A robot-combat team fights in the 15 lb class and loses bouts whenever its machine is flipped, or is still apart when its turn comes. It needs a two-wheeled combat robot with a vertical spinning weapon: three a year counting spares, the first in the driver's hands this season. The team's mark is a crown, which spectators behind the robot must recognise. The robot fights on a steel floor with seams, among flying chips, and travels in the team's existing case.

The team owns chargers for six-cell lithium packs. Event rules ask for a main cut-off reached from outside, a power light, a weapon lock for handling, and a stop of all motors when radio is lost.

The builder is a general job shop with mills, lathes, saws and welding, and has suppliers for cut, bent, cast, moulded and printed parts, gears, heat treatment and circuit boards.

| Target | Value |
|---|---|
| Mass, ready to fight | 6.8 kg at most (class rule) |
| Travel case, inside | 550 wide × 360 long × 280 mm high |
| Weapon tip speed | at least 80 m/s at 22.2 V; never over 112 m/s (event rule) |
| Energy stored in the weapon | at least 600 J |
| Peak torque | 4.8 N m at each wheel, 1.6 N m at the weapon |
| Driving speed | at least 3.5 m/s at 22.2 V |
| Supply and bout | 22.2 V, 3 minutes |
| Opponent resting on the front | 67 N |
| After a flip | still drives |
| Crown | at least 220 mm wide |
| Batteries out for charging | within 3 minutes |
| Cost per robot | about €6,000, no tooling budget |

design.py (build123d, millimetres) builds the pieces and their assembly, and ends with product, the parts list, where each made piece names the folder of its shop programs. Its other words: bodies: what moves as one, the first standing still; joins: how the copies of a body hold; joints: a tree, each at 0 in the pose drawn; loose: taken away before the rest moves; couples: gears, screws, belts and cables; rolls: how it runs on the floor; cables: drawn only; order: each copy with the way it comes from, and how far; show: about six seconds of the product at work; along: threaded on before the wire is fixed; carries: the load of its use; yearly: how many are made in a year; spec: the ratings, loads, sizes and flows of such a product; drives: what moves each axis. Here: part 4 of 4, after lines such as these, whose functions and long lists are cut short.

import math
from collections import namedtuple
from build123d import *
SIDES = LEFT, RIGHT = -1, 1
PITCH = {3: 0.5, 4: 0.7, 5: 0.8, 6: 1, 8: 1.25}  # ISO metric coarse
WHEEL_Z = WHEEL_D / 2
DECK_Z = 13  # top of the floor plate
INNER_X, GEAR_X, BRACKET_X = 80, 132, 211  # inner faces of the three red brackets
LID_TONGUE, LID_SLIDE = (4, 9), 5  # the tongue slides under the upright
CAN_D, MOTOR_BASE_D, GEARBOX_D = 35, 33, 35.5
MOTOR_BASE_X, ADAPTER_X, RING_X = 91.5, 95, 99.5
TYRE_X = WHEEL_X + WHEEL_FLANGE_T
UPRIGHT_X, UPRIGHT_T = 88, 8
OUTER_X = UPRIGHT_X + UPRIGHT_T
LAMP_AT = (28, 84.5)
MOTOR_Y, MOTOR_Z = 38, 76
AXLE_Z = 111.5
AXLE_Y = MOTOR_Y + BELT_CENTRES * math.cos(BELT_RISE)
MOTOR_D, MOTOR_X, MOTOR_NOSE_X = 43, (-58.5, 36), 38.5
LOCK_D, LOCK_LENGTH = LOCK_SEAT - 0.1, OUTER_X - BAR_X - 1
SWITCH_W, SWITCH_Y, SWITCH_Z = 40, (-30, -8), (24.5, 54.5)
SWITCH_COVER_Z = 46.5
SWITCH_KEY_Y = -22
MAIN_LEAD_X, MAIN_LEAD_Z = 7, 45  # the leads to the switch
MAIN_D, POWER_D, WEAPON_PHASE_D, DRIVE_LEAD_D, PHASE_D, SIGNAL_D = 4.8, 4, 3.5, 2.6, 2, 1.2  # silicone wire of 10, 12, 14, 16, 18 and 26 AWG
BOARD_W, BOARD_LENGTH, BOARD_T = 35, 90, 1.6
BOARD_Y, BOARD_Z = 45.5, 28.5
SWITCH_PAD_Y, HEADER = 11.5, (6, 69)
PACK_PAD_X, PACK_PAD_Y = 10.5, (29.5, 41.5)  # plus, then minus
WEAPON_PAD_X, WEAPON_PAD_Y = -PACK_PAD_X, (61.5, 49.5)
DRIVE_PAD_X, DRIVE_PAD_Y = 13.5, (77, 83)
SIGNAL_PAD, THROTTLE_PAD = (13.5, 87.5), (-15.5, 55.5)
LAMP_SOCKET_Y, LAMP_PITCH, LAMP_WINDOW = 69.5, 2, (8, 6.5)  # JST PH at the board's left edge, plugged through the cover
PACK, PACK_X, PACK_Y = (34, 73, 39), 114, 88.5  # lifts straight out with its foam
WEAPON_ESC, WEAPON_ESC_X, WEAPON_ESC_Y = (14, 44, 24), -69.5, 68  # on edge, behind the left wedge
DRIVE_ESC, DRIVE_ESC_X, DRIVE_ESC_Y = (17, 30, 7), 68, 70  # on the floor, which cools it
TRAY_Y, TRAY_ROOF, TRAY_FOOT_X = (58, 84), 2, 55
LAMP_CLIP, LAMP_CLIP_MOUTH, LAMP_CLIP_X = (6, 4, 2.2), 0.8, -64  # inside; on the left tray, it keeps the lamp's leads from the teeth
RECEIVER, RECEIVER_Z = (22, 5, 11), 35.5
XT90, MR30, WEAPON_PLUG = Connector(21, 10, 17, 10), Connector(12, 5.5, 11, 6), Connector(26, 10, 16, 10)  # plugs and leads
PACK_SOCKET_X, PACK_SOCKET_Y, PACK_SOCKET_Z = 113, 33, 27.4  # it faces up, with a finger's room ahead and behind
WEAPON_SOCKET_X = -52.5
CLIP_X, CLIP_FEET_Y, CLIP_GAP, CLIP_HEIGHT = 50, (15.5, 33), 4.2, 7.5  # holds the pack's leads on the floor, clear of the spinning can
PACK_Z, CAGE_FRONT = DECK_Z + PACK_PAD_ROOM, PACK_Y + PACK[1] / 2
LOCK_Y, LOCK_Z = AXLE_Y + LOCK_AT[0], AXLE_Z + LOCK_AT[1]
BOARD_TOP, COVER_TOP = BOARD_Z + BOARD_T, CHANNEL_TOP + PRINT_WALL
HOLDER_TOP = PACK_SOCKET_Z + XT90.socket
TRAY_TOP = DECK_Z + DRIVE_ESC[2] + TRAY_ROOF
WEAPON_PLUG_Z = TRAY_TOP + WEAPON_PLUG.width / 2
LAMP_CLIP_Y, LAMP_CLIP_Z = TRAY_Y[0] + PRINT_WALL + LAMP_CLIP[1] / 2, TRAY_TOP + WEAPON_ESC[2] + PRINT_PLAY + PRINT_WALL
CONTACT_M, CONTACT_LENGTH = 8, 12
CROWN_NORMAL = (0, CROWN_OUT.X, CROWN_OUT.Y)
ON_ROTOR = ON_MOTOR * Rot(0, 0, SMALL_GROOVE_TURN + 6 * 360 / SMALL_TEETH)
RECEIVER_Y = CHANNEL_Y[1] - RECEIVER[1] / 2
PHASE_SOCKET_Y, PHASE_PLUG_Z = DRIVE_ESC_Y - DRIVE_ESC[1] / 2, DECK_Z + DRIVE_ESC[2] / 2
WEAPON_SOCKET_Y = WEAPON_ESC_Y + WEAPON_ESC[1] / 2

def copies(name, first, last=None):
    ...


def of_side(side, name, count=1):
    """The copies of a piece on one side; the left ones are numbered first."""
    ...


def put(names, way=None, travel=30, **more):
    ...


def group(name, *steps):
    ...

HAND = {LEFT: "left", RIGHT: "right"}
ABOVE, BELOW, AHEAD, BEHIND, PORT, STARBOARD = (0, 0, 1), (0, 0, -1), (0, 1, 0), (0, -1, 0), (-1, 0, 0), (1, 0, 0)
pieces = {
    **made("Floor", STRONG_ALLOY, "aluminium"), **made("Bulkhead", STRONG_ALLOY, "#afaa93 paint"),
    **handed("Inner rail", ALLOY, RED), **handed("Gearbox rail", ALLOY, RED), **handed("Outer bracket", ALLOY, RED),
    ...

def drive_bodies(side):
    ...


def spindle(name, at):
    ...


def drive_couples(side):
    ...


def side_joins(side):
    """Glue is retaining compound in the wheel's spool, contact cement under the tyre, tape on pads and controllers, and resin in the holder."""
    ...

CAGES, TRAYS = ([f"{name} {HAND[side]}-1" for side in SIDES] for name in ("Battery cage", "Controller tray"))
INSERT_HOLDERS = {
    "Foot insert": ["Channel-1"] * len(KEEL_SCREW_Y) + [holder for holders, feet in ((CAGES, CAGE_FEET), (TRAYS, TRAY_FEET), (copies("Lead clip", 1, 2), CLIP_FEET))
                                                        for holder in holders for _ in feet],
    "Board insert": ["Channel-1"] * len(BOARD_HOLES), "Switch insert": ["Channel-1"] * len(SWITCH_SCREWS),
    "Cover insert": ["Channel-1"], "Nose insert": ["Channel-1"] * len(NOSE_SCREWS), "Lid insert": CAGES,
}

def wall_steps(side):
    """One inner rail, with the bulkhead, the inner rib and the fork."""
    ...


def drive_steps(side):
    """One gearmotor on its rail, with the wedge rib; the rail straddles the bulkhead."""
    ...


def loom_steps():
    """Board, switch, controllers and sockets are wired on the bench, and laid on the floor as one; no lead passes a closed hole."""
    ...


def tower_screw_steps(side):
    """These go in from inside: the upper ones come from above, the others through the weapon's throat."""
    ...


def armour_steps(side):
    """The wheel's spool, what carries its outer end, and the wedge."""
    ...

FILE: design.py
def pack_steps(side):
    """A pack comes out for charging with two screws, the lid and one plug off."""
    hand, (inner, outer) = HAND[side], of_side(side, "Side pad", 2)
    return [
        group(f"{hand} pack", put(of_side(side, "Battery")), put(of_side(side, "Battery pad"), BELOW), put(inner, (-side, 0, 0)), put(outer, (side, 0, 0)),
              put(of_side(side, "End pad"), BEHIND), put(of_side(side, "Lid pad"), ABOVE)),
        put(f"@{hand} pack", ABOVE, 240),
        put(of_side(side, "Pack plug"), path=[[0, 0, 20], [0, 40, 0], [0, 0, 200]]),
        *([group("left lid", put("Lid left-1"), put(copies("Coarse screw", 2, 3), BELOW))] if side == LEFT else []),
        put("@left lid" if side == LEFT else "Lid right-1", path=[[side * LID_SLIDE, 0, 0], [0, 0, 26], [side * 150, 0, 0]]), put(of_side(side, "Lid screw", 2), ABOVE),
    ]


def rings(bearing):
    return [f"{bearing} bearing inner ring-1", f"{bearing} bearing outer ring-1"]


order = [
    put("Floor-1"),
    *wall_steps(LEFT), *wall_steps(RIGHT), *drive_steps(LEFT), *drive_steps(RIGHT), *loom_steps(),
    group("tower",
          put("Upright-2"),
          group("rod", put("Cross rod-1"), *[step for side in SIDES for step in (
              put(of_side(side, "Rod sleeve"), (side, 0, 0)), put(of_side(side, "Bell guard"), (side, 0, 0)), put(of_side(side, "Guard pinch screw"), BELOW))]),
          put("@rod", PORT), put("Rod end screw-1", STARBOARD),
          group("motor", put(["Weapon stator-1", "Weapon motor end bell-1", "Weapon motor cap-1", "Weapon motor nose-1", "Weapon rotor-1"]),
                put("Motor clamp-1", PORT), put("Motor clamp-2", STARBOARD, 55), put(copies("Clamp pinch screw", 1, 2), ABOVE),
                put("Motor pulley-1", STARBOARD), put("Pulley set screw-1", tuple(Plane(ON_ROTOR).x_dir), 20),
                put("Motor bridge-1", ABOVE), put(copies("Clamp washer", 1, 4), ABOVE), put(copies("Clamp screw", 1, 4), ABOVE)),
          put("@motor", ABOVE, 200), put(of_side(RIGHT, "Bridge screw", 2), STARBOARD),
          put("Weapon axle-1", PORT), put("Axle end washer-1", STARBOARD), put("Axle end screw-1", STARBOARD), put("Axle spacer right-1", PORT, 220),
          group("spinner", put("Weapon hub-1"), put(copies("Bar dowel", 1, 2), PORT), put(copies("Bar dowel", 3, 4), STARBOARD),
                put(rings("Weapon"), PORT), put("Hub tube-1", STARBOARD, 85), put(rings("Locating"), STARBOARD),
                put("Weapon bar-1", PORT), put("Bearing cap-1", PORT), put(copies("Bar screw", 1, 4), PORT), put("Weapon bar-2", STARBOARD),
                put("Weapon pulley-1", STARBOARD), put(copies("Pulley screw", 1, 4), STARBOARD, 45)),
          put("@spinner", PORT, 190), put("Belt-1", in_place="threaded"), put("Axle spacer left-1", PORT, 90),
          put("Upright-1", PORT, 40), put(of_side(LEFT, "Bridge screw", 2), PORT), put("Axle washer-1", PORT), put("Axle nut-1", PORT),
          put(copies("Rod set screw", 1, 2), CROWN_NORMAL), put("Power lamp-1", PORT),
          group("lock", put("Lock pin-1"), put("Lock ring-1", STARBOARD, 75)), put("@lock", PORT, 85)),
    put("@tower", ABOVE, 120),
    *tower_screw_steps(LEFT), *tower_screw_steps(RIGHT),
    put("Weapon plug-1", path=[[0, -9, 0], [18, 0, 0], [0, -130, 0]]),
    put("Channel cover-1", AHEAD, 200), put("Cover screw-1", ABOVE), put("Nose plate-1", AHEAD, 120), put(copies("Nose screw", 1, 2), AHEAD),
    *armour_steps(LEFT), *armour_steps(RIGHT),
    put(copies("Tail pad", 1, 2), BEHIND), put(copies("Rail pad", 1, 2), BEHIND), put(copies("Pad screw", 1, 6), BEHIND),
    put("Crown-1", CROWN_NORMAL), put(copies("Crown screw", 1, 4), CROWN_NORMAL),
    *pack_steps(LEFT), *pack_steps(RIGHT),
]

BEND = 3.05  # a lead's least radius, in diameters
POLES = ("red rubber", "black rubber")


def lead(d, finish, *corners, side=RIGHT):
    """A lead through its corners, each rounded to the bend radius."""
    points = [Vector(side * x, y, z) for x, y, z in corners]
    ways = [(after - before).normalized() for before, after in zip(points, points[1:])]
    through = [(points[0], ways[0])]
    for corner, before, after in zip(points[1:], ways, ways[1:]):
        reach = BEND * d * math.tan(math.radians(before.get_angle(after)) / 2)
        through += [(corner - before * reach, before), (corner + after * reach, after)]
    through.append((points[-1], ways[-1]))
    return {"d": d, "finish": finish, "through": [["frame", [round(v, 2) for v in at], [round(v, 3) for v in way]] for at, way in through]}


def on_deck(d, *places):
    return [(*at, DECK_Z + d / 2) for at in places]


def up_to_board(d, x, y, run=6):
    """The last corners of a lead that runs along the floor and rises to a pad."""
    return *on_deck(d, (x + math.copysign(BEND * d + run, x), y), (x, y)), (x, y, BOARD_Z)


def side_leads(side):
    """From the pack to the board, from there to the drive's controller, and on to its motor."""
    leads, plug_top, pack_top = [], HOLDER_TOP + XT90.plug, PACK_Z + PACK[2]
    arch, reach = plug_top + BEND * POWER_D + 0.2, PACK_SOCKET_Y + 2 * BEND * POWER_D + 0.5
    for k, finish, pad_y in zip((1, -1), POLES, PACK_PAD_Y):
        x, lane = PACK_SOCKET_X + 5.5 * k, sum(CLIP_FEET_Y) / 2 - 2.2 * k
        leads += [lead(POWER_D, finish, (x, reach, pack_top), (x, reach, arch), (x, PACK_SOCKET_Y, arch), (x, PACK_SOCKET_Y, plug_top), side=side),
                  lead(POWER_D, finish, (x, PACK_SOCKET_Y, PACK_SOCKET_Z), *on_deck(POWER_D, (x, PACK_SOCKET_Y), (x - 16, lane), (CLIP_X - 9, lane)),
                       *up_to_board(POWER_D, PACK_PAD_X, pad_y), side=side)]
    esc_front, pads = DRIVE_ESC_Y + DRIVE_ESC[1] / 2, [*[(DRIVE_PAD_X, y) for y in DRIVE_PAD_Y], SIGNAL_PAD]
    for k, d, finish, pad in zip((-1, 0, 1), (DRIVE_LEAD_D, DRIVE_LEAD_D, SIGNAL_D), (*POLES, "white rubber"), pads):
        x, turn = DRIVE_ESC_X + 3 * k, esc_front + 11.2 + 3 * k
        leads.append(lead(d, finish, (x, esc_front, PHASE_PLUG_Z), (x, turn, PHASE_PLUG_Z), *on_deck(d, (TRAY_FOOT_X - 3, turn)), *up_to_board(d, *pad), side=side))
    plug_y, base_x = PHASE_SOCKET_Y - MR30.socket - MR30.plug, (MOTOR_BASE_X + ADAPTER_X) / 2 + 0.2
    for k in (-1, 0, 1):
        x, lane, z = DRIVE_ESC_X + 3.5 * k, plug_y - 9 + 2.4 * k, WHEEL_Z - 7 + 2.4 * k
        leads.append(lead(PHASE_D, "black rubber", (x, plug_y, PHASE_PLUG_Z), (x, lane, PHASE_PLUG_Z + 2), (base_x, lane, z),
                          (base_x, math.sqrt((MOTOR_BASE_D / 2) ** 2 - (z - WHEEL_Z) ** 2), z), side=side))
    return leads


def weapon_leads():
    """From the board to the controller, on to its socket, and from the plug up to the motor."""
    leads, esc_rear, x = [], WEAPON_ESC_Y - WEAPON_ESC[1] / 2, WEAPON_ESC_X
    for finish, z, turn, pad_y in zip(POLES, (TRAY_TOP + 9, TRAY_TOP + 4), (-41, -38), WEAPON_PAD_Y):
        leads.append(lead(POWER_D, finish, (x, esc_rear, z), (x, esc_rear - 15.5, z), (turn - 4, esc_rear - 11.5, z - 3), *up_to_board(POWER_D, WEAPON_PAD_X, pad_y, 8)))
    z = TRAY_TOP + 13
    leads.append(lead(SIGNAL_D, "white rubber", (x, esc_rear, z), (x, esc_rear - 13, z), (-46, esc_rear - 8, z), *up_to_board(SIGNAL_D, *THROTTLE_PAD, 8)))
    plug_y, span = WEAPON_SOCKET_Y - WEAPON_PLUG.socket - WEAPON_PLUG.plug, 2 * BEND * WEAPON_PHASE_D + 0.6
    for k in (-1, 0, 1):
        x, y, z, turn = WEAPON_SOCKET_X, plug_y - 15.5 + 4.5 * k, WEAPON_PLUG_Z + 8 * k, WEAPON_SOCKET_Y + span / 2
        leads += [lead(WEAPON_PHASE_D, "black rubber", (x - span, WEAPON_SOCKET_Y, z), (x - span, turn, z), (x, turn, z), (x, WEAPON_SOCKET_Y, z)),
                  lead(WEAPON_PHASE_D, "black rubber", (x, plug_y, z), (x, y, z), (x, y, MOTOR_Z - math.sqrt((MOTOR_D / 2) ** 2 - (y - MOTOR_Y) ** 2)))]
    return leads


def centre_leads():
    """Switch, lamp and receiver."""
    leads = [lead(MAIN_D, POLES[0], (MAIN_LEAD_X, SWITCH_Y[1], MAIN_LEAD_Z), (MAIN_LEAD_X, SWITCH_PAD_Y, MAIN_LEAD_Z), (MAIN_LEAD_X, SWITCH_PAD_Y, BOARD_TOP), side=side)
             for side in SIDES]
    for k, pole in zip((-1, 1), POLES):
        x, y, high, low = 8 - INNER_X - 0.7 * k, LAMP_SOCKET_Y + k * LAMP_PITCH / 2, LAMP_AT[1], BOARD_TOP + 2.5
        clip = LAMP_CLIP_Y + k * LAMP_PITCH / 2, LAMP_CLIP_Z + LAMP_CLIP[2] / 2
        leads.append(lead(SIGNAL_D, pole, (-UPRIGHT_X, LAMP_AT[0] + k, high), (x, LAMP_AT[0] + k, high), (x, *clip), (WEAPON_SOCKET_X + WEAPON_PLUG.height, *clip),
                          (-26, y, low), (-BOARD_W / 2, y, low)))
    high = RECEIVER_Z + RECEIVER[2] / 2
    return [*leads, lead(SIGNAL_D, "white rubber", (HEADER[0], RECEIVER_Y - RECEIVER[1] / 2, high), (*HEADER, high), (*HEADER, BOARD_TOP))]


product = {
    "name": "Crown combat robot",
    "yearly": 3,
    "pieces": pieces,
    "bodies": {
        "frame": ["Floor-1"],
        **drive_bodies(LEFT), **drive_bodies(RIGHT),
        "weapon": ["Weapon hub-1", "Weapon pulley-1", *copies("Weapon bar", 1, 2), "Weapon bearing outer ring-1", "Locating bearing outer ring-1", "Bearing cap-1",
                   *copies("Bar dowel", 1, 4), *copies("Bar screw", 1, 4), *copies("Pulley screw", 1, 4)],
        "weapon motor": ["Weapon rotor-1", "Motor pulley-1", "Pulley set screw-1"],
        "lock pin": ["Lock pin-1", "Lock ring-1"],
        "switch": ["Switch contact-1"],
    },
    "joins": [
        *side_joins(LEFT), *side_joins(RIGHT),
        *[[copy, "Weapon hub-1", "press"] for copy in ("Weapon bearing outer ring-1", "Locating bearing outer ring-1", *copies("Bar dowel", 1, 4))],
        *[[f"{name}-{k}", holder, "press"] for name, holders in INSERT_HOLDERS.items() for k, holder in enumerate(holders, 1)],
        ["Weapon controller-1", TRAYS[0], "glue"], ["Weapon socket-1", TRAYS[0], "glue"], ["Receiver-1", "Channel-1", "glue"],  # silicone
        ["Weapon plug-1", "Weapon socket-1", "press"],  # by its split pins
        ["Power lamp-1", "Upright-1", "press"],  # the lamp holds by its barbs
    ],
    "joints": [
        *[spindle(name, (side * TYRE_X, 0, WHEEL_Z)) for side in SIDES for name in drive_bodies(side)],
        spindle("weapon", (0, AXLE_Y, AXLE_Z)),
        spindle("weapon motor", (0, MOTOR_Y, MOTOR_Z)),
        {"name": "lock pin", "type": "slide", "on": "frame", "moves": "lock pin", "at": [-OUTER_X, LOCK_Y, LOCK_Z], "axis": list(PORT),
         "range": [0, LOCK_LENGTH + 4], "loose": True},
        {"name": "switch", "type": "screw", "on": "frame", "moves": "switch", "at": [0, SWITCH_KEY_Y, SWITCH_COVER_Z], "axis": list(ABOVE),
         "pitch": PITCH[CONTACT_M], "range": [0, 1080]},
    ],
    "couples": [
        *drive_couples(LEFT), *drive_couples(RIGHT),
        {"follows": "weapon motor", "drive": "weapon", "between": ["Motor pulley-1", "Weapon pulley-1"], "belt": "Belt-1"},
    ],
    "drives": [
        # 910 KV gives 0.0105 N m per A: 15 A and 30 A through 19:1 at 81 %
        *[{"joint": f"{HAND[side]} wheel", "by": [*of_side(side, "Drive stator"), *of_side(side, "Drive rotor can")], "rated": 2.4, "peak": 4.8, "speed": 6360}
          for side in SIDES],
        # 900 KV gives 0.0106 N m per A: 45 A and 80 A through 2:1 at 95 %; 10,000 rpm is 94 m/s at the tooth
        {"joint": "weapon", "by": ["Weapon stator-1", "Weapon rotor-1"], "rated": 0.9, "peak": 1.6, "speed": 60000},
    ],
    # Rails. 22.2 V: two 6S packs in parallel (2,200 mAh, 220 A), each through its XT90 plug, 12 AWG and 80 A of fuses on the board, then through
    #   10 AWG and the main switch. The controllers' limits are set to 80 + 30 + 30 = 140 A, which is 70 A a pack, for the seconds of a spin-up.
    #   A bout of 3 minutes takes a mean of 31 A (air drag 19, eight spin-ups 3, wheels slipping 9), and 80 % of the packs give 35 A.
    #   The switch is the stop: it cuts every load, and the lamp lies behind it. The board is varnished, and shut in under its cover.
    #   The packs have no chip of their own: the controllers throttle back at 3.0 V a cell, and the packs are charged outside, on a balancing charger.
    #   5 V: the board's regulator behind a 0.5 A fuse, for the receiver.
    # Weapon motor: 80 A of fuses, 12 AWG and a throttle lead to the 80 A controller on the left tray, three 14 AWG phases through a 110 A plug.
    # Drive motors: each a 30 A fuse, 16 AWG and a signal lead to a 35 A controller under its tray, three 18 AWG phases through an MR30 plug.
    # Receiver: five-core flat lead to the board, which hands each channel on. Loss of signal stops all three; the weapon's controller brakes. No encoder or fan.
    "cables": [*side_leads(LEFT), *side_leads(RIGHT), *weapon_leads(), *centre_leads()],
    "rolls": {"along": list(AHEAD), "wheels": [["left wheel", "Tyre-1"], ["right wheel", "Tyre-2"]]},
    "order": order,
    "show": [
        {"move": {"lock pin": LOCK_LENGTH + 4}, "seconds": 0.8},
        {"light": True, "seconds": 0.3},
        {"move": {"weapon": 720}, "seconds": 1.4},
        {"move": {"weapon": 2160, "roll": 300}, "seconds": 2, "steady": True},
        {"move": {"weapon": 3240, "roll": 0}, "seconds": 1.7},
    ],
    "carries": [{"on": ["Wedge left-1", "Wedge right-1"], "newtons": 67}],  # an opponent of its class
    "spec": {"grams": 6800, "volts": 22.2,
             "loads": [*[{"joint": f"{HAND[side]} wheel", "newton_metres": 4.8} for side in SIDES], {"joint": "weapon", "newton_metres": 1.6}]},
}
